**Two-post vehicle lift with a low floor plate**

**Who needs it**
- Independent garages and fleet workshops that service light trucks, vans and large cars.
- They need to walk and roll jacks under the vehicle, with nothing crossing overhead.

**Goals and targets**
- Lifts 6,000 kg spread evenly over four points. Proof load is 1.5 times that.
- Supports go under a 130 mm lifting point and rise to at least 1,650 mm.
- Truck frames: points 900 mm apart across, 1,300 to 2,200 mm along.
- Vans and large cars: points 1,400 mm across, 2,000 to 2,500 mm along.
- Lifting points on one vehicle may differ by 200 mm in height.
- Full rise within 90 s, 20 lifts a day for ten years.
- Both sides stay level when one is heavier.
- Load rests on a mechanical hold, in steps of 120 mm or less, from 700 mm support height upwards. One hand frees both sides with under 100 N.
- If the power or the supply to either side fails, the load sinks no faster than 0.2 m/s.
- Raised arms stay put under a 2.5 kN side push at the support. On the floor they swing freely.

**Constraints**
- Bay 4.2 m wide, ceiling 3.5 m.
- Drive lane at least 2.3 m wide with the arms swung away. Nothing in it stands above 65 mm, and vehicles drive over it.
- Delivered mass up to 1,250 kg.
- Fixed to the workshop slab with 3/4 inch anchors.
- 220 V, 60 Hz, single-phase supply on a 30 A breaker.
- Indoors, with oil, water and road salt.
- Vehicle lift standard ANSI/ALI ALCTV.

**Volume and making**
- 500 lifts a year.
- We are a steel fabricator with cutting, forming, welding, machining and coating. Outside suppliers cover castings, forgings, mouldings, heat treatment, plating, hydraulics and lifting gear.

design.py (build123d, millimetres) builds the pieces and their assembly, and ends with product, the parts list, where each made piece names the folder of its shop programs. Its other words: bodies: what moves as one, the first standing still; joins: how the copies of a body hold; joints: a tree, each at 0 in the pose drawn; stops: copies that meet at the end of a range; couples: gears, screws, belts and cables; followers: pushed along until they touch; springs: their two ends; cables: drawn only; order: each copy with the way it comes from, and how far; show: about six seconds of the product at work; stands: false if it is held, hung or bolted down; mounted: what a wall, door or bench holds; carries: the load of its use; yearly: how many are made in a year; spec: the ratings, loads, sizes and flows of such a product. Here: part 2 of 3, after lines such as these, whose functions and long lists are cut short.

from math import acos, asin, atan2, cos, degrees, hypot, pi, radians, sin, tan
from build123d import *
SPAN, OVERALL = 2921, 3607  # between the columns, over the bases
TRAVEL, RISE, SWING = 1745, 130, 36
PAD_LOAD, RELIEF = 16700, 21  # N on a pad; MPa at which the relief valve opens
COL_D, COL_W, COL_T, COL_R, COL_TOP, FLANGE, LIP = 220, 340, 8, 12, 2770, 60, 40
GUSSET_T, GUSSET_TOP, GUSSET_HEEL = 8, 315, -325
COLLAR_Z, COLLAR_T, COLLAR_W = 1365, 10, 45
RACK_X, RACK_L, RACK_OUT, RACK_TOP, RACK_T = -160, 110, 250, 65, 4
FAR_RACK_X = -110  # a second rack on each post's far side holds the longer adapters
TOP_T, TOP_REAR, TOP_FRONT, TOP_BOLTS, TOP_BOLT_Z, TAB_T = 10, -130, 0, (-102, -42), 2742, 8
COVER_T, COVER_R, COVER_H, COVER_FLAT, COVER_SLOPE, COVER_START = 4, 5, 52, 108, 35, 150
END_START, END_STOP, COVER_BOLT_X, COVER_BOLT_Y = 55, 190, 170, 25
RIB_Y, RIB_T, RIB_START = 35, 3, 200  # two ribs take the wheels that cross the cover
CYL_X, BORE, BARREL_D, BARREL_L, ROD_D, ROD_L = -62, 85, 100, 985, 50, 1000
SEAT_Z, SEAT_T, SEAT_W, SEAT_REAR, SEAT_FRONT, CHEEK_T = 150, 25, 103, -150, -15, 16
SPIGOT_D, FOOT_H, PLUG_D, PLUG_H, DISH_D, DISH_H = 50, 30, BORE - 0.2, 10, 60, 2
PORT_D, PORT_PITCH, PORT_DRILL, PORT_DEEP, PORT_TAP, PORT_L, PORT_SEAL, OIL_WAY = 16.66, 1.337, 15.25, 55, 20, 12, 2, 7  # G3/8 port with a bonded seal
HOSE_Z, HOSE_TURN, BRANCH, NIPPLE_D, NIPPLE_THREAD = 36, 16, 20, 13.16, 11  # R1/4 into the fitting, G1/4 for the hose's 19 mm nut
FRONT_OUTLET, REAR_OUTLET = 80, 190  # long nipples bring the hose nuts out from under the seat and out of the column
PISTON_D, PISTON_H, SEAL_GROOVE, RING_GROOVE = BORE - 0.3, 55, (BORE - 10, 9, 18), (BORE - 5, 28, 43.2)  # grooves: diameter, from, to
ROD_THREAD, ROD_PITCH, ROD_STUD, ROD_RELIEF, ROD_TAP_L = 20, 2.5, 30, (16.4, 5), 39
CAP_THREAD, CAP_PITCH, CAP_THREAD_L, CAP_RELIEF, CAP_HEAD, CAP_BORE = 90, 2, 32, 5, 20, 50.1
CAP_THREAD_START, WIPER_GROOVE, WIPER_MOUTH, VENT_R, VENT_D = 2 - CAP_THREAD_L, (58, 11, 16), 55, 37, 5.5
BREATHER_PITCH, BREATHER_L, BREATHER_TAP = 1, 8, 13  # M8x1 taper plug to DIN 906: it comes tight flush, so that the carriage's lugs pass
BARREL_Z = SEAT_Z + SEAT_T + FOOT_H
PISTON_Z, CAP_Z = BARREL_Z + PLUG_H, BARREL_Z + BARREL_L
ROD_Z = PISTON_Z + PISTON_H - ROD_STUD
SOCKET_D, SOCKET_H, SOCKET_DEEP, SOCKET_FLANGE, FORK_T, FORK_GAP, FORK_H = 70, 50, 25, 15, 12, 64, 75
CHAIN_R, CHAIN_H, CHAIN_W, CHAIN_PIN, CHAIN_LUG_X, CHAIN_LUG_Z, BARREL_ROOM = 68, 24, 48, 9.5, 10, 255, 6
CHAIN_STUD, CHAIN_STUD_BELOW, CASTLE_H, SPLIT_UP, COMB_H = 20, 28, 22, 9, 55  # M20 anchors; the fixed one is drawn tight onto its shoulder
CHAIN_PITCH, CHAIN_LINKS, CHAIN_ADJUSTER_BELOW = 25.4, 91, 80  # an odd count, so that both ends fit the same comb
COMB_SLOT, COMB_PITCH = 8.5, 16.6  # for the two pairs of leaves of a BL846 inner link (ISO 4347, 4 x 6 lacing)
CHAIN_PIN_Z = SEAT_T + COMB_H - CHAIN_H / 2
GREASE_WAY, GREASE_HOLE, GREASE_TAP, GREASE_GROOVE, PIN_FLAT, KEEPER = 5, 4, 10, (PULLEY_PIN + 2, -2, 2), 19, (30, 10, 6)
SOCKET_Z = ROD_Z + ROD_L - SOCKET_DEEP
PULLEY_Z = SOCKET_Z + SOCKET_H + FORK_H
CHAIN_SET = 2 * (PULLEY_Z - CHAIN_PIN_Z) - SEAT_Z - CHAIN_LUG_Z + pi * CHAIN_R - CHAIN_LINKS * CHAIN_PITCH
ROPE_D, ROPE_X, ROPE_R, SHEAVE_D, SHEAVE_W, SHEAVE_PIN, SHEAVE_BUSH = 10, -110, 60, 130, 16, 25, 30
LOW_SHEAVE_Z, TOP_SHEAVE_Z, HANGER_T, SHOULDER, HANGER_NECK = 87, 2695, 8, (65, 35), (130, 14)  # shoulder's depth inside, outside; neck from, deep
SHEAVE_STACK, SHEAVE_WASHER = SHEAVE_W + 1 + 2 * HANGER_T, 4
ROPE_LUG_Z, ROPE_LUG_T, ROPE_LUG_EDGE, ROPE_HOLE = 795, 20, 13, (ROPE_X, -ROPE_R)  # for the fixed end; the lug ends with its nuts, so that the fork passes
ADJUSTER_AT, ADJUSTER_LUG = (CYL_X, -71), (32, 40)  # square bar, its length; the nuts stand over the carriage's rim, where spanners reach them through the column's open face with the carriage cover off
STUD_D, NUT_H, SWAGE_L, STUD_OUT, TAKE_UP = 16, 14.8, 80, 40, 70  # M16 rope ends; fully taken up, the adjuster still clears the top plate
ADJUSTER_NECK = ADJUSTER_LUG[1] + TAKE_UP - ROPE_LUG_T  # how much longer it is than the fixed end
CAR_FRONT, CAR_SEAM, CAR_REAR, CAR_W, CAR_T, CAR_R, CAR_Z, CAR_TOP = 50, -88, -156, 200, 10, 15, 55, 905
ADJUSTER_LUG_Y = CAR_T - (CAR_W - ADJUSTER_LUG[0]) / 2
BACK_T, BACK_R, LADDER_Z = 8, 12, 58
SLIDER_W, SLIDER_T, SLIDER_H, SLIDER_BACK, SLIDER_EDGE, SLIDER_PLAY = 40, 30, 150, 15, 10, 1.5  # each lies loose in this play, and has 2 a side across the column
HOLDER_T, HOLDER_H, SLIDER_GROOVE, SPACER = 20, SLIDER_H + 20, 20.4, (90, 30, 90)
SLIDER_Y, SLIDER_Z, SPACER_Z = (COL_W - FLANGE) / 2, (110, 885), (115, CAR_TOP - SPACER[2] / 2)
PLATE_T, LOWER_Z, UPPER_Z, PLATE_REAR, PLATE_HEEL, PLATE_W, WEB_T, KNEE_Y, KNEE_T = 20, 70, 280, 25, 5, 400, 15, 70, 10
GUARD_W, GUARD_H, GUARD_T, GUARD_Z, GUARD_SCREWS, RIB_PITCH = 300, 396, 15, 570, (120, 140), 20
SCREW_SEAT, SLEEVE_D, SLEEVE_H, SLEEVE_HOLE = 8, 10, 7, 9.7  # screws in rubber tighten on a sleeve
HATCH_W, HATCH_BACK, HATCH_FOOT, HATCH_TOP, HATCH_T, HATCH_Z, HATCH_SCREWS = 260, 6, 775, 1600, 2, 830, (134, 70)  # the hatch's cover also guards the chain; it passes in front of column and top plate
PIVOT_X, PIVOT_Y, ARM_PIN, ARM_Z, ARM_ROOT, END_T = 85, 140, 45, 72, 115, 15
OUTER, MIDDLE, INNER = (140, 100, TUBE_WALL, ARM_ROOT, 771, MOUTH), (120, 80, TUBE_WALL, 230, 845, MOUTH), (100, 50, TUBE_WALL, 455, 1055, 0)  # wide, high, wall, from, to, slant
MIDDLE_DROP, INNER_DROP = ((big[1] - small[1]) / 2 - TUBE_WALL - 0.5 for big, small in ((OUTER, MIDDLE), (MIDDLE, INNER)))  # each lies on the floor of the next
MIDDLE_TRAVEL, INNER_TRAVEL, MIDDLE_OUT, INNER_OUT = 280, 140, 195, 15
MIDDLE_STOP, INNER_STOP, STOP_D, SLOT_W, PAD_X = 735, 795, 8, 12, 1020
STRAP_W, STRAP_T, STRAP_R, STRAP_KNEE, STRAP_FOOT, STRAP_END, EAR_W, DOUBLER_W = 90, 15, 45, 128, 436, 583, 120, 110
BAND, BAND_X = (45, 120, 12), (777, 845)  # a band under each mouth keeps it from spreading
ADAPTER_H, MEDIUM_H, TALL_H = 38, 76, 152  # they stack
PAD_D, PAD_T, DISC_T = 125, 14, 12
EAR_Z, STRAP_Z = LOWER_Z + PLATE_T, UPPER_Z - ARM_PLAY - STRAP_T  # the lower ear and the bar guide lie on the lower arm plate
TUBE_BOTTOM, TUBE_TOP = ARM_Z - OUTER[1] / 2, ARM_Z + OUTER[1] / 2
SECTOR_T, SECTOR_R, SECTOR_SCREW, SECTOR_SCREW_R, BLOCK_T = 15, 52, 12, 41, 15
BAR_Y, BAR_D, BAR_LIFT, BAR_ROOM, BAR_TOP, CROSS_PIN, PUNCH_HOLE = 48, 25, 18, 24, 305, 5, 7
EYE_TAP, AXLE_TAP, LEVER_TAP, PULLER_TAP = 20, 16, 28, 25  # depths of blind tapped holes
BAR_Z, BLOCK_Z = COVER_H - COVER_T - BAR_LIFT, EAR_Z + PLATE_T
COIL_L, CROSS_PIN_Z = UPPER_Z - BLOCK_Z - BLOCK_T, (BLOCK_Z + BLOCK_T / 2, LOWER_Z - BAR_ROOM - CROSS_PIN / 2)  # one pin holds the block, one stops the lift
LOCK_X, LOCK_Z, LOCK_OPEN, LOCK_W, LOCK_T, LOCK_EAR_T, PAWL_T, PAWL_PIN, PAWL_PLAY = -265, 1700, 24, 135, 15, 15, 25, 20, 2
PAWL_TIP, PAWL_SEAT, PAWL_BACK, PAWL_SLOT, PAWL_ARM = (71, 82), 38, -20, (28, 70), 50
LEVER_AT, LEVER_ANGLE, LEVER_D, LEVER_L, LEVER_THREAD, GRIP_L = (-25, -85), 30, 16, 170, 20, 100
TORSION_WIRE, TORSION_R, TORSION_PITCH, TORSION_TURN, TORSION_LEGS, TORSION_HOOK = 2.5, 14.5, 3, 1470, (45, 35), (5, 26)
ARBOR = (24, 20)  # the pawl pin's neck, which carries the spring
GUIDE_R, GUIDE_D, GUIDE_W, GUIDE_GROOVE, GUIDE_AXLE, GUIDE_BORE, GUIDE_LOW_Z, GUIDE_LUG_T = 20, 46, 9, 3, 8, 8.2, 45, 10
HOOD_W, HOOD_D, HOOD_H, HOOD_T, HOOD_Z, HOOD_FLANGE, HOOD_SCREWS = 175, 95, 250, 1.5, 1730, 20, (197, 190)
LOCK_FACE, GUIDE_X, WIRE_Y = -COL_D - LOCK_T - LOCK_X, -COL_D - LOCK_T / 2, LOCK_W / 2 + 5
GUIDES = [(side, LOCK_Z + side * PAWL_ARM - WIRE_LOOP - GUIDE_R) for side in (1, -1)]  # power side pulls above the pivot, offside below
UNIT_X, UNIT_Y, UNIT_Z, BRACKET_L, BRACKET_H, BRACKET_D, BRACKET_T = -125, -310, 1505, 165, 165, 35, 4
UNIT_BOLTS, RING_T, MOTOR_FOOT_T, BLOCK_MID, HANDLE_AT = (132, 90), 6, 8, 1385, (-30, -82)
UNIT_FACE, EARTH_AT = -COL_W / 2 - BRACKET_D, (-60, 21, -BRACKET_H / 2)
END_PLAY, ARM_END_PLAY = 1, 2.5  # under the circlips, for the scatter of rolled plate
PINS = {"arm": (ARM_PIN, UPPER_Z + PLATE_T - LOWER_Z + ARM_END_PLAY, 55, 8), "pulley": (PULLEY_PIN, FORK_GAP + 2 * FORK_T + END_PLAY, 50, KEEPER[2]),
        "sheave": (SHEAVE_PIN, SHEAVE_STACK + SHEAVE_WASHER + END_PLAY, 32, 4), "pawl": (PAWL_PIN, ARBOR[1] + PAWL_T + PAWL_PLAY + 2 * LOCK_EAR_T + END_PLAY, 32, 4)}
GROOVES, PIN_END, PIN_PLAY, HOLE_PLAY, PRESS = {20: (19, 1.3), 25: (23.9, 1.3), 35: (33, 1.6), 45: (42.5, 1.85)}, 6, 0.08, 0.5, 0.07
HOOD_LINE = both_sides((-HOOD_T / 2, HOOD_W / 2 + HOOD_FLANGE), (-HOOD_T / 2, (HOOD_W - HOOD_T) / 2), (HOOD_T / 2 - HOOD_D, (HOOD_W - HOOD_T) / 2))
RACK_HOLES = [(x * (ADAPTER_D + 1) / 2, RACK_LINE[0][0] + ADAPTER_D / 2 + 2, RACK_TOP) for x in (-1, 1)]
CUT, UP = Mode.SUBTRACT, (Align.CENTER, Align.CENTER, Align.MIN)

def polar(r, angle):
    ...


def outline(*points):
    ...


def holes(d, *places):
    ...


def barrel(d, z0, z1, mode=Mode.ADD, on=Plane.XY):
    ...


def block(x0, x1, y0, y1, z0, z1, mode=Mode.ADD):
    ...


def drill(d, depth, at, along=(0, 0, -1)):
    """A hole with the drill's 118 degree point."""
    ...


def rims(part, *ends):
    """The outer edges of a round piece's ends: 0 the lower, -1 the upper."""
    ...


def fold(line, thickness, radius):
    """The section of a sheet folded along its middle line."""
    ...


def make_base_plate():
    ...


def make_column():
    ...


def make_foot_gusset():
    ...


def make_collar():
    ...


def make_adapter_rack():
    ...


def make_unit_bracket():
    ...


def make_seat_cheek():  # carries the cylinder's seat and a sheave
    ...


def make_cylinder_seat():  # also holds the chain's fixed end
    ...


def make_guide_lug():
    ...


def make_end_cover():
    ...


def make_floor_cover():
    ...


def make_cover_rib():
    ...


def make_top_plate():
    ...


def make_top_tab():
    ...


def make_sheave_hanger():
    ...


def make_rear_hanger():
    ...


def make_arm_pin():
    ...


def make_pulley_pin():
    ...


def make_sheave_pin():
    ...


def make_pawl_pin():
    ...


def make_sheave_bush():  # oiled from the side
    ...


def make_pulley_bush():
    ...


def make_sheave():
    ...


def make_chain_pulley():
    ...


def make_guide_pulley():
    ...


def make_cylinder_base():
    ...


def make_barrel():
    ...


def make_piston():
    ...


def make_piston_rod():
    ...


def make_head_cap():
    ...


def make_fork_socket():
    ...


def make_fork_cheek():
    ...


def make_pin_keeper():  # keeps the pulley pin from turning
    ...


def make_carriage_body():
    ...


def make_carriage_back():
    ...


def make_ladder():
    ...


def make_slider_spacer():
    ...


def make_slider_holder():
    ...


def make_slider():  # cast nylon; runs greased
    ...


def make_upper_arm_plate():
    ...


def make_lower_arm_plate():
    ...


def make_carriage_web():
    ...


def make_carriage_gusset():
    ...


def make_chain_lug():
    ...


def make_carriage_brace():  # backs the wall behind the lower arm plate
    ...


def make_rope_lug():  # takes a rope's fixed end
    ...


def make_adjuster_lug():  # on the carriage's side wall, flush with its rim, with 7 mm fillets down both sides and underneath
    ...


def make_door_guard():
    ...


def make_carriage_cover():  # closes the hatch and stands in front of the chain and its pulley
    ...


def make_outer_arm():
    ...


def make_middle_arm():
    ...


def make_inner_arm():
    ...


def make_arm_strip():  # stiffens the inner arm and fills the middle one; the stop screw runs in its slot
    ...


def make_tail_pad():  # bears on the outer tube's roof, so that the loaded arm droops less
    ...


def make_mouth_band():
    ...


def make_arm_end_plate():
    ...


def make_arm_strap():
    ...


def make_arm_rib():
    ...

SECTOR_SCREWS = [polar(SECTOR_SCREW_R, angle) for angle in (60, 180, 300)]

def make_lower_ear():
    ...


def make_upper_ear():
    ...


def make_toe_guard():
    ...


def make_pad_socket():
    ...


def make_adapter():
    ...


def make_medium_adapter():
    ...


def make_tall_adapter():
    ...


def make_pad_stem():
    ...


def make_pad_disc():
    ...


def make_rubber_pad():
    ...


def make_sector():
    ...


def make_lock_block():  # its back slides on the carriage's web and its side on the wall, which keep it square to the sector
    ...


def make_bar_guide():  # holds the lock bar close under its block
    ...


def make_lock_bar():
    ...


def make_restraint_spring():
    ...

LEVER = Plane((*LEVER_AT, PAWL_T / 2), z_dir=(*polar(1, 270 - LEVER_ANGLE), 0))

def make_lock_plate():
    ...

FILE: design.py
def make_lock_ear():
    with BuildPart() as ear:
        with BuildSketch() as side:
            outline((-24, -22), (LOCK_FACE, -34), (LOCK_FACE, 28), (-24, 24))
            fillet(side.vertices().group_by(Axis.X)[0], 20)
            holes(PAWL_PIN + HOLE_PLAY, (0, 0))
        extrude(amount=LOCK_EAR_T)
    return ear.part

def make_pawl():  # engaged, its shoulder lies on the lock plate; open, its heel meets that plate
    (tip_x, tip_z), (lever_x, lever_z), (across, rise) = PAWL_TIP, LEVER_AT, polar(14, -LEVER_ANGLE)
    heel = (LOCK_FACE - PAWL_ARM * sin(radians(LOCK_OPEN))) / cos(radians(LOCK_OPEN))
    with BuildPart() as pawl:
        with BuildSketch() as side:
            outline((PAWL_BACK, 55), (PAWL_BACK, -50), (lever_x - across, lever_z - rise), (lever_x + across, lever_z + rise), (heel, -PAWL_ARM),
                    (22, 0), (22, PAWL_SEAT), (50, PAWL_SEAT), (tip_x, tip_z - 8), PAWL_TIP, (30, tip_z))
            fillet(side.vertices().sort_by_distance((22, PAWL_SEAT, 0))[0], 4)
            holes(PAWL_PIN + HOLE_PLAY, (0, 0))
            holes(10, (0, PAWL_ARM), (0, -PAWL_ARM))
        extrude(amount=PAWL_T)
        drill(LEVER_D, LEVER_TAP, LEVER.origin, -LEVER.z_dir)
    return pawl.part


def make_lock_lever():
    with BuildPart() as lever:
        barrel(LEVER_D, -LEVER_THREAD, LEVER_L - LEVER_THREAD)
        chamfer(rims(lever, 0, -1), 1)
    return lever.part


def make_pawl_spring():  # wound about z; one leg bears on the lock plate, the other hooks behind the pawl
    height, (bend, hook) = TORSION_PITCH * TORSION_TURN / 360, TORSION_HOOK
    with BuildPart() as spring:
        with BuildLine() as wire:
            coil = Helix(TORSION_PITCH, height, TORSION_R)
            leg = Line((TORSION_R, -TORSION_LEGS[0]), coil @ 0)
            knee = coil @ 1 + Vector(polar(TORSION_LEGS[1] + bend, TORSION_TURN + 90))
            FilletPolyline(coil @ 1, knee, knee + Vector(0, 0, hook + bend), radius=bend)
        with BuildSketch(Plane(leg @ 0, z_dir=leg % 0)):
            Circle(TORSION_WIRE / 2)
        sweep(path=wire.wire())
    return spring.part


def make_lock_cover():
    with BuildPart() as cover:
        with BuildSketch():
            add(fold(HOOD_LINE, HOOD_T, HOOD_T))
        extrude(amount=HOOD_H / 2, both=True)
        with Locations(Plane.YZ), GridLocations(*HOOD_SCREWS, 2, 2):
            Hole(6.6 / 2, HOOD_T)
    return cover.part


# Bought parts
def hexagon(flats, z0, z1, on=Plane.XY, mode=Mode.ADD):
    with BuildSketch(on.offset(z0)) as section:
        RegularPolygon(flats / 2, 6, major_radius=False)
    extrude(section.sketch, amount=z1 - z0, mode=mode)


def ring(bore, d, height):
    with BuildPart() as part:
        barrel(d, 0, height)
        Hole(bore / 2)
    return part.part


def hex_bolt(d, length, flats, head):
    with BuildPart() as bolt:
        barrel(d, -length, 0)
        hexagon(flats, 0, head)
    return bolt.part


def socket_screw(d, length, head_d, head, key, dome=0):
    with BuildPart() as screw:
        barrel(d, -length, 0)
        if head:
            barrel(head_d, 0, head)
            fillet(rims(screw, -1), dome or 0.8)
        hexagon(key, head - d / 3, head, mode=CUT)
    return screw.part


def button_m8(length):
    return socket_screw(8, length, 14, 4.4, 5, 4)


def nut(d, flats, height):
    with BuildPart() as part:
        hexagon(flats, 0, height)
        Hole(d / 2)
    return part.part


def circlip(kind):
    """In the groove of a headed pin, in that pin's frame."""
    d, grip = PINS[kind][:2]
    groove_d, groove_w = GROOVES[d]
    with BuildPart() as clip:
        barrel(1.15 * d + 3, -grip - groove_w + 0.1, -grip)
        barrel(groove_d, -grip - groove_w, -grip, CUT)
        block(0, d, -1.5, 1.5, -grip - groove_w, -grip, CUT)
    return clip.part

def make_guide_ring():
    with BuildPart() as band:
        add(ring(RING_GROOVE[0], BORE - 0.1, 15))
        block(0, BORE, -1, 1, 0, 15, CUT)
    return band.part


def make_shoulder_screw():
    with BuildPart() as screw:
        barrel(6, -9.5, 0)
        barrel(GUIDE_AXLE, 0, 10)
        barrel(13, 10, 15.5)
        hexagon(4, 12, 15.5, mode=CUT)
    return screw.part


def make_pull_ring():  # takes two gloved fingers
    with BuildPart() as eye:
        barrel(8, -13, 0)
        barrel(20, 0, 4)
        with Locations(Pos(Z=26) * Rot(X=90)):
            Torus(23, 3)
    return eye.part


def rope_end(neck):
    """The thread's free end points down; z = 0 is where the nuts bear."""
    with BuildPart() as end:
        barrel(STUD_D, -STUD_OUT, ROPE_LUG_T + neck)
        hexagon(22 if neck == 0 else 17, ROPE_LUG_T + neck, ROPE_LUG_T + neck + 10)
        barrel(17, ROPE_LUG_T + neck + 10, ROPE_LUG_T + neck + SWAGE_L)
    return end.part

def chain_anchor(below):
    with BuildPart() as anchor:
        barrel(CHAIN_STUD, -below, SEAT_T)
        block(-CHAIN_H / 2, CHAIN_H / 2, -CHAIN_W / 2, CHAIN_W / 2, SEAT_T, SEAT_T + COMB_H)
        with Locations((0, 0, CHAIN_PIN_Z)), GridLocations(0, COMB_PITCH, 1, 2):
            Box(CHAIN_H, COMB_SLOT, CHAIN_H + 4, mode=CUT)  # the comb for the chain's leaves
        barrel(CHAIN_PIN + 0.1, -CHAIN_W, CHAIN_W, CUT, Plane.XZ.shift_origin((0, 0, CHAIN_PIN_Z)))
        for across in (Plane.XZ, Plane.YZ):
            barrel(4, -CHAIN_STUD, CHAIN_STUD, CUT, across.shift_origin((0, 0, SPLIT_UP - below)))
    return anchor.part


def make_anchor_pin():
    with BuildPart() as pin:
        barrel(CHAIN_PIN, -CHAIN_W / 2 - 7, CHAIN_W / 2)
        barrel(14, CHAIN_W / 2, CHAIN_W / 2 + 3)
        barrel(2.5, -CHAIN_PIN, CHAIN_PIN, CUT, Plane.XZ.shift_origin((0, 0, -CHAIN_W / 2 - 3)))
    return pin.part


def make_castle_nut():
    with BuildPart() as castle:
        hexagon(30, 0, 16)
        barrel(28, 16, CASTLE_H)
        Hole(CHAIN_STUD / 2)
        with Locations((0, 0, 16)), PolarLocations(0, 3, 30, 180):
            Box(30, 4.5, CASTLE_H, align=UP, mode=CUT)
    return castle.part


def split_pin(d, grip):
    """Lies along z through a shaft of diameter grip, with its legs spread."""
    with BuildPart() as pin:
        barrel(d - 0.3, -grip / 2 - d / 2, grip / 2 + d / 2)
        with Locations(Pos(Z=grip / 2 + d) * Rot(X=90)):
            Torus(0.65 * d, d / 4)
        block(-1.5 * d, 1.5 * d, -d / 4, d / 4, -grip / 2 - d / 2, -grip / 2 - 0.2)
    return pin.part


def make_grease_nipple():
    with BuildPart() as nipple:
        barrel(6, -5.5, 0)
        hexagon(7, 0, 3)
        barrel(4.5, 3, 6)
        with Locations((0, 0, 7)):
            Sphere(3.25)
    return nipple.part


def fitting(outlets):
    """A long G3/8 stem under the cylinder, with an Rp1/4 port to the front and, on the tee, one to the rear; the ports lie on z = 0."""
    top = SEAT_Z - PORT_SEAL - HOSE_Z
    with BuildPart() as part:
        barrel(PORT_D, top, top + PORT_L)
        hexagon(22, top - 12, top)
        barrel(20, -12, top)
        for way in (1, -1)[:outlets]:
            port = Plane((0, 0, 0), z_dir=(way, 0, 0))
            barrel(19, 0, BRANCH, on=port)
            barrel(NIPPLE_D, BRANCH - NIPPLE_THREAD - 2, BRANCH, CUT, port)
        barrel(OIL_WAY, -BRANCH * (outlets - 1), BRANCH, CUT, Plane.YZ)
        barrel(OIL_WAY + 1, -OIL_WAY, top + PORT_L, CUT)
    return part.part


def long_nipple(outlet):
    with BuildPart() as nipple:
        barrel(NIPPLE_D, BRANCH - NIPPLE_THREAD, outlet)
        barrel(14, BRANCH + 2, outlet - 20)
        hexagon(17, outlet - 20, outlet - 12)
        Hole(OIL_WAY / 2)
    return nipple.part


def make_grip():
    with BuildPart() as grip:
        barrel(LEVER_D + 6, -GRIP_L, 3)
        fillet(rims(grip, -1), 3)
        barrel(LEVER_D - 0.5, -GRIP_L, 0, CUT)
    return grip.part


def make_motor():  # with its terminal box, contactor and UP button
    foot = UNIT_FACE - RING_T - UNIT_Y
    with BuildPart() as motor:
        barrel(150, BLOCK_MID + 25, BLOCK_MID + 40)
        barrel(134, BLOCK_MID + 40, 1610)
        with Locations((0, 0, BLOCK_MID + 50)), PolarLocations(70, 14, -46, 92, endpoint=True):
            Box(12, 3, 165, align=UP)
        with Locations((0, 0, BLOCK_MID + 50)), PolarLocations(70, 14, 134, 92, endpoint=True):
            Box(12, 3, 165, align=UP)
        barrel(158, 1605, 1630)
        with Locations((0, 0, 1630)):
            Cone(79, 71, 12, align=UP)
        barrel(142, 1642, 1667)
        fillet(rims(motor, -1), 8)
        for radius, count in ((18, 6), (34, 12), (50, 18)):
            with Locations((0, 0, 1667)), PolarLocations(radius, count):
                Hole(5, 6)
        block(-50, 50, -112, -55, 1440, 1612)
        block(-52, 52, -115, -112, 1438, 1614)
        with Locations(Plane.XZ.offset(115)), Locations((0, 1526)), GridLocations(88, 80, 2, 3):
            Cylinder(3.5, 2, align=UP)
        barrel(22, 115, 123, on=Plane.XZ.shift_origin((-20, 0, 1575)))
        barrel(18, 1425, 1440, on=Plane.XY.shift_origin((-30, -98, 0)))
        block(-35, 35, 50, foot - MOTOR_FOOT_T, UNIT_Z - 65, UNIT_Z + 65)
        block(-80, 80, foot - MOTOR_FOOT_T, foot, UNIT_Z - 75, UNIT_Z + 75)
        with Locations(Plane.XZ.offset(-foot)), Locations((0, UNIT_Z)), GridLocations(*UNIT_BOLTS, 2, 2):
            Hole(9 / 2, MOTOR_FOOT_T)
    return motor.part


def make_valve_block():  # pump, check, relief, throttle and lowering valves
    with BuildPart() as valves:
        block(-62, 62, -62, 62, BLOCK_MID - 25, BLOCK_MID + 25)
        chamfer(valves.edges().filter_by(Axis.Z), 10)
        for at, way in (((62, 25), (1, 0)), ((62, -25), (1, 0)), ((28, -62), (0, -1)), ((HANDLE_AT[0], -62), (0, -1)), ((-62, 0), (-1, 0))):
            hexagon(24, 0, 12, Plane((*at, BLOCK_MID), z_dir=(*way, 0)))
        block(HANDLE_AT[0] - 10, HANDLE_AT[0] + 10, HANDLE_AT[1] - 8, -74, BLOCK_MID - 10, BLOCK_MID + 10)
        block(HANDLE_AT[0] - 4.1, HANDLE_AT[0] + 4.1, HANDLE_AT[1] - 8, -74, BLOCK_MID - 10, BLOCK_MID + 10, CUT)
        barrel(5, HANDLE_AT[0] - 10, HANDLE_AT[0] + 10, on=Plane.YZ.shift_origin((0, HANDLE_AT[1], BLOCK_MID)))
    return valves.part


def make_lowering_handle():
    with BuildPart() as handle:
        barrel(14, -4, 4, on=Plane.YZ)
        stem = Plane((0, 0, 0), z_dir=(0, *polar(1, 215)))
        barrel(6, 0, 115, on=stem)
        with Locations(stem.offset(115)):
            Sphere(9)
        barrel(5.1, -4, 4, CUT, Plane.YZ)
    return handle.part


def make_tank():
    with BuildPart() as tank:
        with BuildSketch(Plane.XY.offset(815)):
            RectangleRounded(175, 152, 20)
        extrude(amount=515)
        slope = Plane((0, -56, 1300), z_dir=(0, -3, 2))
        split(bisect_by=slope, keep=Keep.BOTTOM)
        barrel(30, 0, 12, on=slope.shift_origin((20, -56, 1300)))  # filler cap
        barrel(100, 1330, BLOCK_MID - 33, on=Plane.XY.shift_origin((0, 15, 0)))
        block(-62, 62, -62, 68, BLOCK_MID - 33, BLOCK_MID - 25)
        hexagon(22, 76, 84, Plane.XZ.shift_origin((0, 0, 840)))  # drain plug
    return tank.part


# Where things stand
def upright(y, thickness):
    """Stands a plate drawn in (x, z) centred on y."""
    return Plane.XZ.offset(-y - thickness / 2).location


def facing(x):
    """Stands a plate drawn in (y, z) with its back at x."""
    return Plane.YZ.offset(x).location


def along_y(x, y, z, side):
    return Location((x, y, z), (-90 * side, 0, 0))


SIDES, FLIP = (1, -1), Rot(X=180)
POSTS = [Location((-SPAN / 2, 0, 0)), Location((SPAN / 2, 0, 0), (0, 0, 180))]
CARS = [post * Pos(Z=RISE) for post in POSTS]
CYLINDERS = [post * Pos(CYL_X, 0) for post in POSTS]
RAMS = [cylinder * Pos(Z=RISE / 2) for cylinder in CYLINDERS]
LOCKS = [post * Pos(LOCK_X, 0, LOCK_Z) for post in POSTS]
PAWLS = [lock * upright(0, PAWL_T) for lock in LOCKS]
LOW_SHEAVES = [post * along_y(ROPE_X + ROPE_R, side * ROPE_R, LOW_SHEAVE_Z, side) for post in POSTS for side in SIDES]
TOP_SHEAVES = [post * Pos(ROPE_X, 0, TOP_SHEAVE_Z) * Rot(Y=90) for post in POSTS]
PULLEYS = [ram * along_y(0, 0, PULLEY_Z, 1) for ram in RAMS]
GUIDE_AXLES = [post * along_y(x, side * LOCK_W / 2, z, side) for post, (side, high) in zip(POSTS, GUIDES) for x, z in ((GUIDE_X, high), (GUIDE_X + 2 * GUIDE_R, GUIDE_LOW_Z))]
WIRE_STUDS = [lock * along_y(0, side * WIRE_Y, side * PAWL_ARM, side) for lock, side in zip(LOCKS, SIDES)]
PORTS = [cylinder * Pos(Z=HOSE_Z) * Rot(Z=HOSE_TURN) for cylinder in CYLINDERS]
CHAIN_ENDS = [place for cylinder, car in zip(CYLINDERS, CARS) for place in (cylinder * Pos(-CHAIN_R, 0, SEAT_Z), car * Pos(CHAIN_LUG_X, 0, CHAIN_LUG_Z + CHAIN_SET))]
CHAIN_PINS = [end * along_y(0, 0, CHAIN_PIN_Z, 1) for end in CHAIN_ENDS]
CHAIN_NUTS, CHAIN_ADJUSTERS = [end * Rot(Z=-90) for end in CHAIN_ENDS[::2]], CHAIN_ENDS[1::2]
ROPE_ENDS = [car * Pos(*ROPE_HOLE, ROPE_LUG_Z) for car in CARS]
ADJUSTERS = [car * Pos(*ADJUSTER_AT, CAR_TOP) * FLIP for car in CARS]
RACKS = [post * Pos(x, 0) * Rot(Z=90 + 90 * side * near) for post, side in zip(POSTS, SIDES) for x, near in ((RACK_X, 1), (FAR_RACK_X, -1))]
STORED = [rack * Pos(*hole) for rack in RACKS[1::2] for hole in RACK_HOLES]
ARMS = [car * Pos(PIVOT_X, side * PIVOT_Y) * Rot(Z=side * SWING) for car in CARS for side in SIDES]
MIDDLES = [arm * Pos(MIDDLE_OUT, 0, ARM_Z - MIDDLE_DROP) for arm in ARMS]
INNERS = [middle * Pos(INNER_OUT, 0, -INNER_DROP) for middle in MIDDLES]
PADS = [inner * Pos(PAD_X, 0, INNER[1] / 2 + ADAPTER_H) for inner in INNERS]
BARS = [car * Pos(PIVOT_X, side * BAR_Y) * Rot(Z=90 - 90 * side) for car in CARS for side in SIDES]
UNIT = POSTS[0] * Pos(UNIT_X, UNIT_Y)
MOUNTS = [POSTS[0] * along_y(UNIT_X, UNIT_FACE, UNIT_Z, -1) * spot for spot in GridLocations(*UNIT_BOLTS, 2, 2).local_locations]
TOP_BOLT_SEATS = [post * along_y(x, side * COL_W / 2, TOP_BOLT_Z, side) for post in POSTS for side in SIDES for x in TOP_BOLTS]
HATCH_SEATS = [car * Pos(Z=HATCH_Z) * facing(CAR_FRONT + HATCH_T) * spot for car in CARS for spot in GridLocations(*HATCH_SCREWS, 2, 2).local_locations]
GUARD_SEATS = [car * Pos(Z=GUARD_Z) * facing(CAR_FRONT) * spot for car in CARS for spot in GridLocations(*GUARD_SCREWS, 2, 3).local_locations]
COVER_SEATS = [post * Pos(COVER_BOLT_X, side * COVER_BOLT_Y, COVER_H) for post in POSTS for side in SIDES]
EARTH = POSTS[0] * Pos(UNIT_X, UNIT_FACE, UNIT_Z) * Pos(*EARTH_AT)
MID_PLAY = Pos(Z=END_PLAY / 2)  # level pins float in their end play; the arm pins hang by their heads
ARM_PINS = [arm * Pos(Z=UPPER_Z + PLATE_T) for arm in ARMS]
PULLEY_PINS = [pulley * Pos(Z=FORK_GAP / 2 + FORK_T) for pulley in PULLEYS]
HANGER_X = [ROPE_X + side * (SHEAVE_W + 1 + HANGER_T) / 2 - HANGER_T / 2 for side in SIDES]
SHEAVE_PINS = [s * FLIP * Pos(Z=SHEAVE_W / 2 + 0.5 + CHEEK_T) for s in LOW_SHEAVES] + [s * Pos(Z=SHEAVE_W / 2 + 0.5 + HANGER_T) for s in TOP_SHEAVES]
EAR_Y, TORSION_SEAT = (PAWL_T + LOCK_EAR_T + PAWL_PLAY) / 2, along_y(0, 44, 0, -1) * Rot(Z=19.8)
PAWL_PINS = [lock * along_y(0, EAR_Y + LOCK_EAR_T / 2 + ARBOR[1], 0, 1) for lock in LOCKS]


def copies(piece, places, *within):
    """The piece at each of within in each of places."""
    return [place * inner * piece for place in places for inner in within or [Pos()]]


def handed(y, z):
    """A place on each arm, turned over on the right-hand ones."""
    return [arm * Pos(0, side * y, z) * Rot(X=90 - 90 * side) for arm, side in zip(ARMS, 2 * SIDES)]


def grid(pitches, nx, ny, at=Pos()):
    return [at * spot for spot in GridLocations(*pitches, nx, ny).local_locations]


if __name__ == "__main__":
    sleeve = ring(8.4, SLEEVE_D, SLEEVE_H)
    assembly = Compound(children=[
        *copies(make_base_plate(), POSTS),  # Base plate
        *copies(make_column(), POSTS),  # Column
        *copies(make_foot_gusset(), POSTS, *[upright(side * (COL_W + GUSSET_T) / 2, GUSSET_T) for side in SIDES]),  # Foot gusset
        *copies(make_collar(), POSTS, Pos(Z=COLLAR_Z)),  # Collar
        *copies(make_adapter_rack(), RACKS),  # Adapter rack
        POSTS[0] * Pos(UNIT_X, UNIT_FACE, UNIT_Z) * make_unit_bracket(),  # Unit bracket-1
        *copies(make_seat_cheek(), POSTS, *[upright(side * (SEAT_W - CHEEK_T) / 2, CHEEK_T) for side in SIDES]),  # Seat cheek
        *copies(make_cylinder_seat(), POSTS, Pos(Z=SEAT_Z)),  # Cylinder seat
        *copies(make_guide_lug(), [post * Pos(GUIDE_X + 2 * GUIDE_R, 0) * upright(side * (LOCK_W - GUIDE_LUG_T) / 2, GUIDE_LUG_T) for post, side in zip(POSTS, SIDES)]),  # Guide lug
        *copies(make_end_cover(), POSTS),  # End cover
        make_floor_cover(),  # Floor cover-1
        *copies(make_cover_rib(), [upright(side * RIB_Y, RIB_T) for side in SIDES]),  # Cover rib
        *copies(nut(8, 14, 6.5), COVER_SEATS, Pos(Z=-2 * COVER_T) * FLIP),  # Cover nut
        *copies(ring(8.4, 16, 1.6), COVER_SEATS),  # Cover washer
        *copies(hex_bolt(8, 20, 13, 5.3), COVER_SEATS, Pos(Z=1.6)),  # Cover bolt
        *copies(make_top_plate(), POSTS, Pos(Z=COL_TOP)),  # Top plate
        *copies(make_top_tab(), POSTS, *[upright(side * (COL_W / 2 - COL_T - TAB_T / 2), TAB_T) for side in SIDES]),  # Top tab
        *copies(make_sheave_hanger(), POSTS, Pos(Z=TOP_SHEAVE_Z) * facing(HANGER_X[0])),  # Sheave hanger
        *copies(make_rear_hanger(), POSTS, Pos(Z=TOP_SHEAVE_Z) * facing(HANGER_X[1])),  # Rear hanger
        *copies(ring(13, 24, 2.5), TOP_BOLT_SEATS),  # Top washer
        *copies(hex_bolt(12, 35, 18, 7.5), TOP_BOLT_SEATS, Pos(Z=2.5)),  # Top bolt
        *copies(nut(12, 18, 14.4), TOP_BOLT_SEATS, Pos(Z=-COL_T - TAB_T) * FLIP),  # Top nut
        *copies(make_sheave(), LOW_SHEAVES + TOP_SHEAVES),  # Sheave
        *copies(make_sheave_bush(), LOW_SHEAVES + TOP_SHEAVES),  # Sheave bush
        *copies(make_sheave_pin(), SHEAVE_PINS, MID_PLAY),  # Sheave pin
        *copies(ring(25, 44, SHEAVE_WASHER), SHEAVE_PINS, Pos(Z=-SHEAVE_STACK) * FLIP),  # Sheave washer
        *copies(circlip("sheave"), SHEAVE_PINS, MID_PLAY),  # Sheave clip
        *copies(make_cylinder_base(), CYLINDERS, Pos(Z=SEAT_Z)),  # Cylinder base
        *copies(make_barrel(), CYLINDERS, Pos(Z=BARREL_Z)),  # Barrel
        *copies(make_head_cap(), CYLINDERS, Pos(Z=CAP_Z)),  # Head cap
        *copies(ring(ROD_D - 0.4, WIPER_GROOVE[0], 4.8), CYLINDERS, Pos(Z=CAP_Z + WIPER_GROOVE[1] + 0.1)),  # Wiper
        *copies(socket_screw(8, BREATHER_L, 8, 0, 4), CYLINDERS, along_y(0, BARREL_D / 2, CAP_Z + CAP_HEAD / 2, 1)),  # Breather
        *copies(ring(17.3, 23.8, PORT_SEAL), CYLINDERS, Pos(Z=SEAT_Z - PORT_SEAL)),  # Port seal
        PORTS[0] * fitting(2),  # Hose tee-1
        PORTS[1] * fitting(1),  # Hose elbow-1
        *copies(long_nipple(FRONT_OUTLET), PORTS, Rot(Y=90)),  # Front nipple
        PORTS[0] * Rot(Y=-90) * long_nipple(REAR_OUTLET),  # Rear nipple-1
        *copies(socket_screw(8, 25, 8, 0, 4), CYLINDERS, Pos(SPIGOT_D / 2 + 25, 0, SEAT_Z + SEAT_T / 2) * Rot(Y=90)),  # Seat screw
        *copies(make_piston(), RAMS, Pos(Z=PISTON_Z)),  # Piston
        *copies(ring(SEAL_GROOVE[0], BORE + 1.2, 8), RAMS, Pos(Z=PISTON_Z + SEAL_GROOVE[1] + 0.5)),  # Piston seal
        *copies(make_guide_ring(), RAMS, Pos(Z=PISTON_Z + RING_GROOVE[1] + 0.1)),  # Guide ring

        *copies(make_piston_rod(), RAMS, Pos(Z=ROD_Z)),  # Piston rod
        *copies(make_fork_socket(), RAMS, Pos(Z=SOCKET_Z)),  # Fork socket
        *copies(socket_screw(8, 12, 8, 0, 4), RAMS, Pos(ROD_D / 2 + 12, 0, SOCKET_Z + SOCKET_DEEP / 2) * Rot(Y=90)),  # Fork screw
        *copies(make_fork_cheek(), RAMS, *[Pos(Z=PULLEY_Z) * upright(side * (FORK_GAP + FORK_T) / 2, FORK_T) for side in SIDES]),  # Fork cheek
        *copies(make_chain_pulley(), PULLEYS),  # Chain pulley
        *copies(make_pulley_bush(), PULLEYS),  # Pulley bush
        *copies(make_pulley_pin(), PULLEY_PINS, MID_PLAY),  # Pulley pin
        *copies(circlip("pulley"), PULLEY_PINS, MID_PLAY),  # Pulley clip

        *copies(make_pin_keeper(), PULLEY_PINS, Pos(0, PIN_FLAT + (HOLE_PLAY + KEEPER[1]) / 2, KEEPER[2] / 2)),  # Pin keeper
        *copies(make_grease_nipple(), PULLEY_PINS, MID_PLAY * Pos(Z=KEEPER[2])),  # Grease nipple
        *copies(chain_anchor(CHAIN_STUD_BELOW), CHAIN_ENDS[::2]),  # Chain anchor
        *copies(chain_anchor(CHAIN_ADJUSTER_BELOW), CHAIN_ADJUSTERS),  # Chain adjuster
        *copies(make_anchor_pin(), CHAIN_PINS),  # Anchor pin
        *copies(split_pin(2.5, CHAIN_PIN), CHAIN_PINS, Pos(Z=-CHAIN_W / 2 - 3) * Rot(X=90)),  # Anchor split pin
        *copies(make_castle_nut(), CHAIN_NUTS, FLIP),  # Chain nut
        *copies(split_pin(4, 28), CHAIN_NUTS, Pos(Z=SPLIT_UP - CHAIN_STUD_BELOW) * Rot(X=90)),  # Nut split pin
        *copies(nut(CHAIN_STUD, 30, 18), CHAIN_ADJUSTERS, Pos(Z=-CHAIN_SET) * Rot(Z=90) * FLIP),  # Chain setting nut
        *copies(nut(CHAIN_STUD, 30, 10), CHAIN_ADJUSTERS, Pos(Z=SEAT_T - CHAIN_SET) * Rot(Z=90)),  # Chain lock nut
        *copies(split_pin(4, CHAIN_STUD), CHAIN_ADJUSTERS, Pos(Z=SPLIT_UP - CHAIN_ADJUSTER_BELOW) * Rot(X=90)),  # Adjuster split pin
        *copies(rope_end(0), ROPE_ENDS),  # Rope end
        *copies(rope_end(ADJUSTER_NECK), ADJUSTERS),  # Rope adjuster
        *copies(nut(STUD_D, 24, NUT_H), ROPE_ENDS + ADJUSTERS, FLIP, FLIP * Pos(Z=NUT_H)),  # Rope nut
        *copies(make_carriage_body(), CARS),  # Carriage body
        *copies(make_carriage_back(), CARS),  # Carriage back
        *copies(make_ladder(), CARS, Pos(CAR_REAR - BACK_T, 0, LADDER_Z)),  # Ladder
        *copies(make_chain_lug(), CARS, Pos(Z=CHAIN_LUG_Z)),  # Chain lug
        *copies(make_carriage_brace(), CARS, Pos(Z=LOWER_Z)),  # Carriage brace
        *copies(make_rope_lug(), CARS, Pos(Z=ROPE_LUG_Z)),  # Rope lug
        *copies(make_adjuster_lug(), CARS, Pos(ADJUSTER_AT[0], ADJUSTER_LUG_Y, CAR_TOP)),  # Adjuster lug
        *copies(make_slider_spacer(), CARS, *[Pos(CAR_REAR + BACK_R + SPACER[0] / 2, side * (CAR_W + SPACER[1]) / 2, z) for side in SIDES for z in SPACER_Z]),  # Slider spacer
        *copies(make_slider_holder(), CARS, *[Pos(-COL_D / 2, 0, z) * upright(side * SLIDER_Y, HOLDER_T) for side in SIDES for z in SLIDER_Z]),  # Slider holder
        *copies(make_slider(), CARS, *[Pos(end * (COL_D / 2 - COL_T - SLIDER_PLAY / 2) - COL_D / 2, side * SLIDER_Y, z) * Rot(Y=-90 * end) for end in SIDES for side in SIDES for z in SLIDER_Z]),  # Slider
        *copies(make_lower_arm_plate(), CARS, Pos(Z=LOWER_Z)),  # Lower arm plate
        *copies(make_upper_arm_plate(), CARS, Pos(Z=UPPER_Z)),  # Upper arm plate
        *copies(make_carriage_web(), CARS, upright(0, WEB_T)),  # Carriage web
        *copies(make_carriage_gusset(), CARS, *[Pos(CAR_FRONT, 0, UPPER_Z + PLATE_T) * upright(side * KNEE_Y, KNEE_T) for side in SIDES]),  # Carriage gusset
        *copies(make_door_guard(), CARS, Pos(Z=GUARD_Z) * facing(CAR_FRONT)),  # Door guard
        *copies(sleeve, GUARD_SEATS),  # Guard sleeve
        *copies(button_m8(16), GUARD_SEATS, Pos(Z=SLEEVE_H)),  # Guard screw
        *copies(make_carriage_cover(), CARS),  # Carriage cover
        *copies(ring(6.4, 12, 1.6), HATCH_SEATS),  # Carriage cover washer
        *copies(socket_screw(6, 12, 10.5, 3.3, 4, 3), HATCH_SEATS, Pos(Z=1.6)),  # Carriage cover screw
        *copies(make_outer_arm(), ARMS, Pos(Z=ARM_Z)),  # Outer arm
        *copies(make_arm_end_plate(), ARMS, facing(ARM_ROOT - END_T)),  # Arm end plate
        *copies(make_arm_rib(), ARMS, upright(0, END_T)),  # Arm rib
        *copies(make_arm_strap(), ARMS),  # Arm strap
        *copies(make_upper_ear(), handed(0, STRAP_Z - STRAP_T / 2), Pos(Z=-STRAP_T / 2)),  # Upper ear
        *copies(make_lower_ear(), ARMS, Pos(Z=EAR_Z)),  # Lower ear
        *copies(make_toe_guard(), handed(OUTER[0] / 2, ARM_Z)),  # Toe guard
        *copies(make_sector(), ARMS, Pos(Z=BLOCK_Z)),  # Sector
        *copies(socket_screw(SECTOR_SCREW, 30, 18, 12, 10), ARMS, *[Pos(*at, BLOCK_Z + SECTOR_T) for at in SECTOR_SCREWS]),  # Sector screw
        *copies(make_arm_pin(), ARM_PINS),  # Arm pin
        *copies(circlip("arm"), ARM_PINS),  # Arm clip
        *copies(make_middle_arm(), MIDDLES),  # Middle arm
        *copies(make_tail_pad(), MIDDLES, Pos(MIDDLE[3], 0, MIDDLE[1] / 2)),  # Tail pad
        *copies(make_inner_arm(), INNERS),  # Inner arm
        *copies(make_arm_strip(), INNERS, Pos(Z=INNER[1] / 2)),  # Arm strip
        *copies(make_mouth_band(), [arm * Pos(BAND_X[0], 0, TUBE_BOTTOM) for arm in ARMS] + [middle * Pos(BAND_X[1], 0, -MIDDLE[1] / 2) for middle in MIDDLES], Pos(Z=-BAND[2] / 2)),  # Mouth band
        *copies(button_m8(14), ARMS, Pos(MIDDLE_STOP, 0, TUBE_BOTTOM) * FLIP),  # Middle stop screw
        *copies(button_m8(20), MIDDLES, Pos(INNER_STOP, 0, MIDDLE[1] / 2)),  # Inner stop screw
        *copies(make_pad_socket(), INNERS, Pos(PAD_X, 0)),  # Pad socket
        *copies(make_adapter(), PADS, Pos(Z=-ADAPTER_H)),  # Adapter
        *copies(make_tall_adapter(), STORED),  # Tall adapter
        *copies(make_medium_adapter(), STORED, Pos(Z=TALL_H)),  # Medium adapter
        *copies(make_pad_stem(), PADS),  # Pad stem
        *copies(make_pad_disc(), PADS),  # Pad disc
        *copies(make_rubber_pad(), PADS, Pos(Z=DISC_T)),  # Rubber pad
        *copies(sleeve, PADS, Pos(Z=DISC_T)),  # Pad sleeve
        *copies(button_m8(20), PADS, Pos(Z=DISC_T + SLEEVE_H)),  # Pad screw
        *copies(make_lock_bar(), BARS),  # Lock bar
        *copies(make_bar_guide(), BARS, Pos(Z=EAR_Z)),  # Bar guide
        *copies(make_lock_block(), BARS, Pos(Z=BLOCK_Z)),  # Lock block
        *copies(ring(3, CROSS_PIN + PRESS, 50), BARS, *[Pos(-25, 0, z) * Rot(Y=90) for z in CROSS_PIN_Z]),  # Bar pin
        *copies(make_restraint_spring(), BARS, Pos(Z=BLOCK_Z + BLOCK_T)),  # Restraint spring
        *copies(make_pull_ring(), BARS, Pos(Z=BAR_TOP)),  # Pull ring
        *copies(make_lock_plate(), LOCKS, facing(LOCK_FACE)),  # Lock plate
        *copies(make_lock_ear(), LOCKS, *[upright(side * EAR_Y, LOCK_EAR_T) for side in SIDES]),  # Lock ear
        *copies(make_pawl(), PAWLS),  # Pawl
        *copies(make_pawl_pin(), PAWL_PINS, MID_PLAY),  # Pawl pin
        *copies(circlip("pawl"), PAWL_PINS, MID_PLAY),  # Pawl clip
        *copies(make_pawl_spring(), LOCKS, TORSION_SEAT),  # Pawl spring
        PAWLS[0] * LEVER.location * make_lock_lever(),  # Lock lever-1
        PAWLS[0] * LEVER.location * nut(LEVER_D, 24, 8),  # Lever nut-1
        PAWLS[0] * LEVER.location * Pos(Z=LEVER_L - LEVER_THREAD) * make_grip(),  # Lever grip-1
        *copies(socket_screw(10, 95, 10, 0, 5), WIRE_STUDS, Pos(Z=10)),  # Wire stud
        *copies(nut(10, 16, 5), WIRE_STUDS, Pos(Z=PAWL_T / 2 - WIRE_Y), Pos(Z=-8), Pos(Z=3)),  # Wire nut
        *copies(ring(10.5, 20, 2), WIRE_STUDS, Pos(Z=-3), Pos(Z=1)),  # Wire washer
        *copies(make_guide_pulley(), GUIDE_AXLES, Pos(Z=5)),  # Guide pulley
        *copies(make_shoulder_screw(), GUIDE_AXLES),  # Guide axle
        *copies(make_lock_cover(), POSTS, Pos(-COL_D, 0, HOOD_Z)),  # Lock cover
        *copies(socket_screw(6, 8, 10.5, 3.3, 4, 3), POSTS, *grid(HOOD_SCREWS, 2, 2, Pos(Z=HOOD_Z) * facing(-COL_D - HOOD_T) * FLIP)),  # Lock cover screw
        UNIT * make_motor(),  # Motor-1
        UNIT * make_valve_block(),  # Valve block-1
        UNIT * make_tank(),  # Tank-1
        UNIT * Pos(*HANDLE_AT, BLOCK_MID) * make_lowering_handle(),  # Lowering handle-1
        *copies(ring(8.5, 24, RING_T), MOUNTS),  # Mounting ring
        *copies(hex_bolt(8, 30, 13, 5.3), MOUNTS, Pos(Z=RING_T + MOTOR_FOOT_T)),  # Unit bolt
        *copies(nut(8, 13, 9.2), MOUNTS, Pos(Z=-BRACKET_T) * FLIP),  # Unit nut
        EARTH * FLIP * ring(6.4, 11, 0.7),  # Earth washer-1
        EARTH * FLIP * Pos(Z=0.7) * hex_bolt(6, 16, 10, 4),  # Earth bolt-1
        EARTH * Pos(Z=BRACKET_T) * nut(6, 10, 7),  # Earth nut-1
    ])

# The product
S235, S355, C45, PAINT, DARK, ZINC, BLACK = "mild steel S235", "structural steel S355", "steel C45", "light grey paint", "grey paint", "zinc steel", "blackened steel"
MADE = {  # folded S355 is the cold-forming grade; 42CrMo4 bar comes quenched and tempered
    (S235, PAINT): ["Collar", "Adapter rack", "Unit bracket", "Guide lug", "End cover", "Tail pad", "Carriage cover"],
    (S355, PAINT): ["Base plate", "Column", "Foot gusset", "Seat cheek", "Cylinder seat", "Lock plate", "Lock ear", "Carriage body", "Carriage back", "Ladder",
                    "Chain lug", "Carriage brace", "Rope lug", "Slider spacer", "Slider holder", "Lower arm plate", "Upper arm plate", "Carriage web", "Carriage gusset", "Bar guide",
                    "Outer arm", "Arm end plate", "Arm rib", "Arm strap", "Upper ear", "Lower ear", "Toe guard", "Middle arm", "Inner arm", "Arm strip", "Mouth band", "Pad socket", "Adjuster lug"],
    (S235, DARK): ["Lock cover", "Cover rib", "Top tab", "Pin keeper"],
    (S355, DARK): ["Floor cover", "Top plate", "Sheave hanger", "Rear hanger", "Cylinder base", "Barrel", "Fork socket", "Fork cheek"],
    (S355, ZINC): ["Pad stem", "Pad disc", "Lock lever"],
    (C45, ZINC): ["Sheave", "Sheave pin", "Chain pulley", "Pawl pin", "Adapter", "Medium adapter", "Tall adapter"],
    (C45, BLACK): ["Pawl"],
    ("alloy steel 42CrMo4", BLACK): ["Arm pin", "Pulley pin", "Sector", "Lock block", "Lock bar"],
    (C45, "chrome"): ["Piston rod"],
    ("cast iron", "cast iron"): ["Piston", "Head cap"],
    ("phosphor bronze", "bronze"): ["Sheave bush", "Pulley bush"],
    ("spring steel", BLACK): ["Restraint spring", "Pawl spring"],
    ("PA6", "white plastic"): ["Slider"],
    ("acetal (POM)", "white plastic"): ["Guide pulley"],
    ("rubber NBR", "black rubber"): ["Door guard", "Rubber pad"],
}
STANDARD = {"Cover bolt": "ISO4017 M8x20", "Cover washer": "ISO7089 M8", "Top washer": "ISO7089 M12", "Top bolt": "ISO4017 M12x35", "Top nut": "ISO7040 M12",
            "Sheave washer": "ISO7089 M24", "Seat screw": "ISO4026 M8x25", "Fork screw": "ISO4026 M8x12", "Rope nut": "ISO4032 M16",
            "Guard screw": "ISO7380 M8x16", "Carriage cover screw": "ISO7380 M6x12", "Carriage cover washer": "ISO7089 M6", "Sector screw": "ISO4762 M12x30",
            "Middle stop screw": "ISO7380 M8x14", "Inner stop screw": "ISO7380 M8x20", "Pad screw": "ISO7380 M8x20", "Wire stud": "ROD M10x95", "Wire nut": "ISO4035 M10",
            "Lever nut": "ISO4035 M16", "Lock cover screw": "ISO7380 M6x8", "Unit bolt": "ISO4017 M8x30", "Unit nut": "ISO7040 M8",
            "Wire washer": "ISO7089 M10", "Earth bolt": "ISO4017 M6x16", "Earth nut": "ISO7040 M6",
            "Chain setting nut": "ISO4032 M20", "Chain lock nut": "ISO4035 M20"}  # sector screws are class 12.9, stop screws 10.9, wire studs 8.8, chain setting nuts 10
POWER_UNIT = f"hydraulic power unit 220 V 2200 W, {RELIEF} MPa, 12 l, with contactor, UP button, check, relief and lowering valves"
EACH = {name: count for count, names in {  # copies on one post, arm or stud, where more than one
    2: ["Foot gusset", "Adapter rack", "Seat cheek", "Top tab", "Cover nut", "Cover washer", "Cover bolt", "Fork cheek", "Carriage gusset",
        "Lock ear", "Bar pin", "Rope nut", "Wire washer"],
    3: ["Sector screw", "Wire nut"], 4: ["Top washer", "Top bolt", "Top nut", "Slider spacer", "Slider holder", "Lock cover screw", "Carriage cover screw", "Carriage cover washer"],
    6: ["Guard sleeve", "Guard screw"], 8: ["Slider"]}.items() for name in names}

PARKED = (LOCK_Z + PAWL_TIP[1] - LADDER_Z - RISE) / 2  # the rams' place with the ladders on their highest lock
LOW, HIGH, FAR = -RISE / 2, (TRAVEL - RISE) / 2, 3000  # the rams' ends of stroke; clear of the column's top
FORWARD, BACK, UPWARD = (300, 0, 0), (-200, 0, 0), (0, 0, 300)


def thread(male, d, pitch, z0, z1):
    return {"threads": [{"male": male, "d": d, "pitch": pitch, "from": [0, 0, z0], "to": [0, 0, z1]}]}


def fitting_threads(outlets):
    ports = [{"male": False, "d": NIPPLE_D, "pitch": PORT_PITCH, "from": [way * BRANCH, 0, 0], "to": [way * (BRANCH - NIPPLE_THREAD - 2), 0, 0]} for way in SIDES[:outlets]]
    return thread(True, PORT_D, PORT_PITCH, SEAT_Z - PORT_SEAL - HOSE_Z, SEAT_Z - PORT_SEAL - HOSE_Z + PORT_L)["threads"] + ports


def bought(name, material="steel", finish=ZINC, **more):
    return {"bought": name, "material": material, "finish": finish, **more}

def of(i, *names):
    """The copies of these pieces on post, arm or sheave number i."""
    return [f"{name}-{i * EACH.get(name, 1) + k + 1}" for name in names for k in range(EACH.get(name, 1))]


def spot(frame, *point):
    return [round(v, 3) for v in (frame * Pos(*point)).position]


def way(frame, *vector):
    return [round(a - b, 3) for a, b in zip((frame * Pos(*vector)).position, frame.position)]


def put(names, frame=Pos(), *moves):
    return {"put": names, "path": [way(frame, *move) for move in moves]} if moves else {"put": names}


def group(name, steps, frame, *moves):
    return [{"group": name, "steps": steps}, put(["@" + name], frame, *moves)]


def joined(i, how, onto, *names):
    return [[copy, of(i, onto)[0], how] for copy in of(i, *names)]


def joint(name, kind, on, frame, axis, at=(0, 0, 0), **more):
    return {"name": name, "type": kind, "on": on, "moves": name, "at": spot(frame, *at), "axis": way(frame, *axis), **more}


def stop(name, at, first, second):
    return {"joint": name, "at": at, "between": [first, second]}


def run(body, frame, *stations):
    return [[body, spot(frame, *point), way(frame, *heading)] for point, heading in stations]


def anchor(k, height, *first):
    """The anchor at chain end number k is pinned to its chain, then lowered into its seat."""
    end = CHAIN_ENDS[k]
    return group(f"anchor {k + 1}", [*first, put(of(k, "Anchor pin"), end, (0, 80, 0)), put(of(k, "Anchor split pin"), end, (0, 0, 30))], end, (0, 0, height))


pieces = {name: {"folder": name.lower().replace(" ", "_"), "material": material, "finish": finish} for (material, finish), names in MADE.items() for name in names}
pieces |= {name: {"bought": size} for name, size in STANDARD.items()}
pieces |= {f"{kind.title()} clip": bought(f"circlip DIN 471 {d}", "spring steel", BLACK) for kind, (d, *_) in PINS.items()}
pieces |= {
    "Wiper": bought("rod wiper 50 x 58 x 5", "rubber NBR", "black rubber"),
    "Piston seal": bought("piston U-seal 85 x 75 x 8, polyurethane 93 Shore A, 40 MPa", "TPU", "black rubber"),
    "Guide ring": bought("slit piston guide ring 85 x 80 x 15", "acetal (POM)", "brown plastic"),
    "Port seal": bought("bonded seal G3/8, steel with an NBR lip"),
    "Cover nut": bought("hexagon weld nut DIN 929 M8", finish=PAINT, **thread(False, 8, 1.25, 0, 6.5)),
    "Guard sleeve": bought("spacer sleeve 8.4 x 10 x 7"),
    "Pad sleeve": bought("spacer sleeve 8.4 x 10 x 7"),
    "Earth washer": bought("serrated washer DIN 6798 A 6.4"),
    "Breather": bought("flush sintered breather plug DIN 906, taper thread M8x1", "brass", "brass", **thread(True, 8, BREATHER_PITCH, 0, -BREATHER_L)),
    "Hose tee": bought("long tee G3/8 to Rp1/4", threads=fitting_threads(2)),
    "Hose elbow": bought("long elbow G3/8 to Rp1/4", threads=fitting_threads(1)),
    **{f"{end} nipple": bought(f"long straight fitting R1/4 to G1/4, {outlet - BRANCH} out", **thread(True, NIPPLE_D, PORT_PITCH, BRANCH - NIPPLE_THREAD, BRANCH + 2))
       for end, outlet in (("Front", FRONT_OUTLET), ("Rear", REAR_OUTLET))},
    "Grease nipple": bought("grease nipple DIN 71412 A M6", **thread(True, 6, 1, 0, -5.5)),
    "Chain anchor": bought("leaf chain anchor bolt BL846, M20, class 10.9", finish=BLACK, **thread(True, CHAIN_STUD, 2.5, -CHAIN_STUD_BELOW, SEAT_T / 2)),
    "Chain adjuster": bought(f"leaf chain anchor bolt BL846, M20x{SEAT_T + CHAIN_ADJUSTER_BELOW}, class 10.9", finish=BLACK, **thread(True, CHAIN_STUD, 2.5, -CHAIN_ADJUSTER_BELOW, SEAT_T - 3)),
    "Anchor pin": bought("hardened connecting pin for leaf chain BL846", finish=BLACK),
    "Chain nut": bought("castle nut DIN 935 M20, class 10", **thread(False, CHAIN_STUD, 2.5, 0, CASTLE_H)),
    "Anchor split pin": bought("split pin ISO 1234 2.5x16", set=True),
    "Nut split pin": bought("split pin ISO 1234 4x36", set=True),
    "Adjuster split pin": bought("split pin ISO 1234 4x28", set=True),  # keeps the setting nut from running off
    "Rope end": bought("swaged stud M16x60 for 10 mm wire rope", **thread(True, STUD_D, 2, -STUD_OUT, ROPE_LUG_T)),
    "Rope adjuster": bought("swaged stud M16x150 for 10 mm wire rope", **thread(True, STUD_D, 2, -STUD_OUT, ROPE_LUG_T + ADJUSTER_NECK)),
    "Bar pin": bought("spring pin ISO 8752 5x50", "spring steel", BLACK),  # 5.5 across when free, drawn squeezed
    "Pull ring": bought("ring bolt M8, eye 40 inside", **thread(True, 8, 1.25, 0, -13)),
    "Guide axle": bought("shoulder screw ISO 7379 8x10, M6", finish=BLACK, **thread(True, 6, 1, 0, -9.5)),
    "Lever grip": bought("push-on grip 16 x 100", "rubber EPDM", "black rubber"),
    "Mounting ring": bought("rubber mounting ring 8.5 x 24 x 6", "rubber NR", "black rubber"),
    "Motor": bought(POWER_UNIT, "aluminium", DARK, grams=18000),
    "Valve block": bought(POWER_UNIT, "aluminium", "aluminium", grams=4000),
    "Tank": bought(POWER_UNIT, "HDPE", "light grey plastic", grams=11000),
    "Lowering handle": bought(POWER_UNIT, grams=60),
}
# The piston, head cap, set screws, sector screws, stop screws, guide axles and pull rings (set parallel to the carriage's gussets)
# go in with threadlocker, and the taper threads with sealant, which are no pieces
pieces["Piston"] |= thread(False, ROD_THREAD, ROD_PITCH, PISTON_H, PISTON_H - ROD_STUD)
pieces["Piston rod"] |= thread(True, ROD_THREAD, ROD_PITCH, 0, ROD_STUD - ROD_RELIEF[1])
pieces["Barrel"] |= thread(False, CAP_THREAD, CAP_PITCH, BARREL_L, BARREL_L - CAP_THREAD_L + CAP_RELIEF)
pieces["Head cap"] |= thread(True, CAP_THREAD, CAP_PITCH, CAP_THREAD_START, -CAP_RELIEF)
pieces["Lock lever"] |= thread(True, LEVER_D, 2, -LEVER_THREAD, 12)
pieces["Pawl"]["threads"] = [{"male": False, "d": LEVER_D, "pitch": 2, "from": spot(LEVER.location, 0, 0, 0), "to": spot(LEVER.location, 0, 0, -LEVER_THREAD)}]
pieces["Pawl"]["threads"] += [{"male": False, "d": 10, "pitch": 1.5, "from": [0, z, 0], "to": [0, z, PAWL_T]} for z in (PAWL_ARM, -PAWL_ARM)]

# On the floor an arm swings in until its end plate meets the floor cover, and out until its ear's horn meets the carriage's corner.
COVER_FOOT = COVER_FLAT / 2 + COVER_T / 2 * tan(radians(COVER_SLOPE / 2)) + (COVER_H - TUBE_BOTTOM) / tan(radians(COVER_SLOPE))
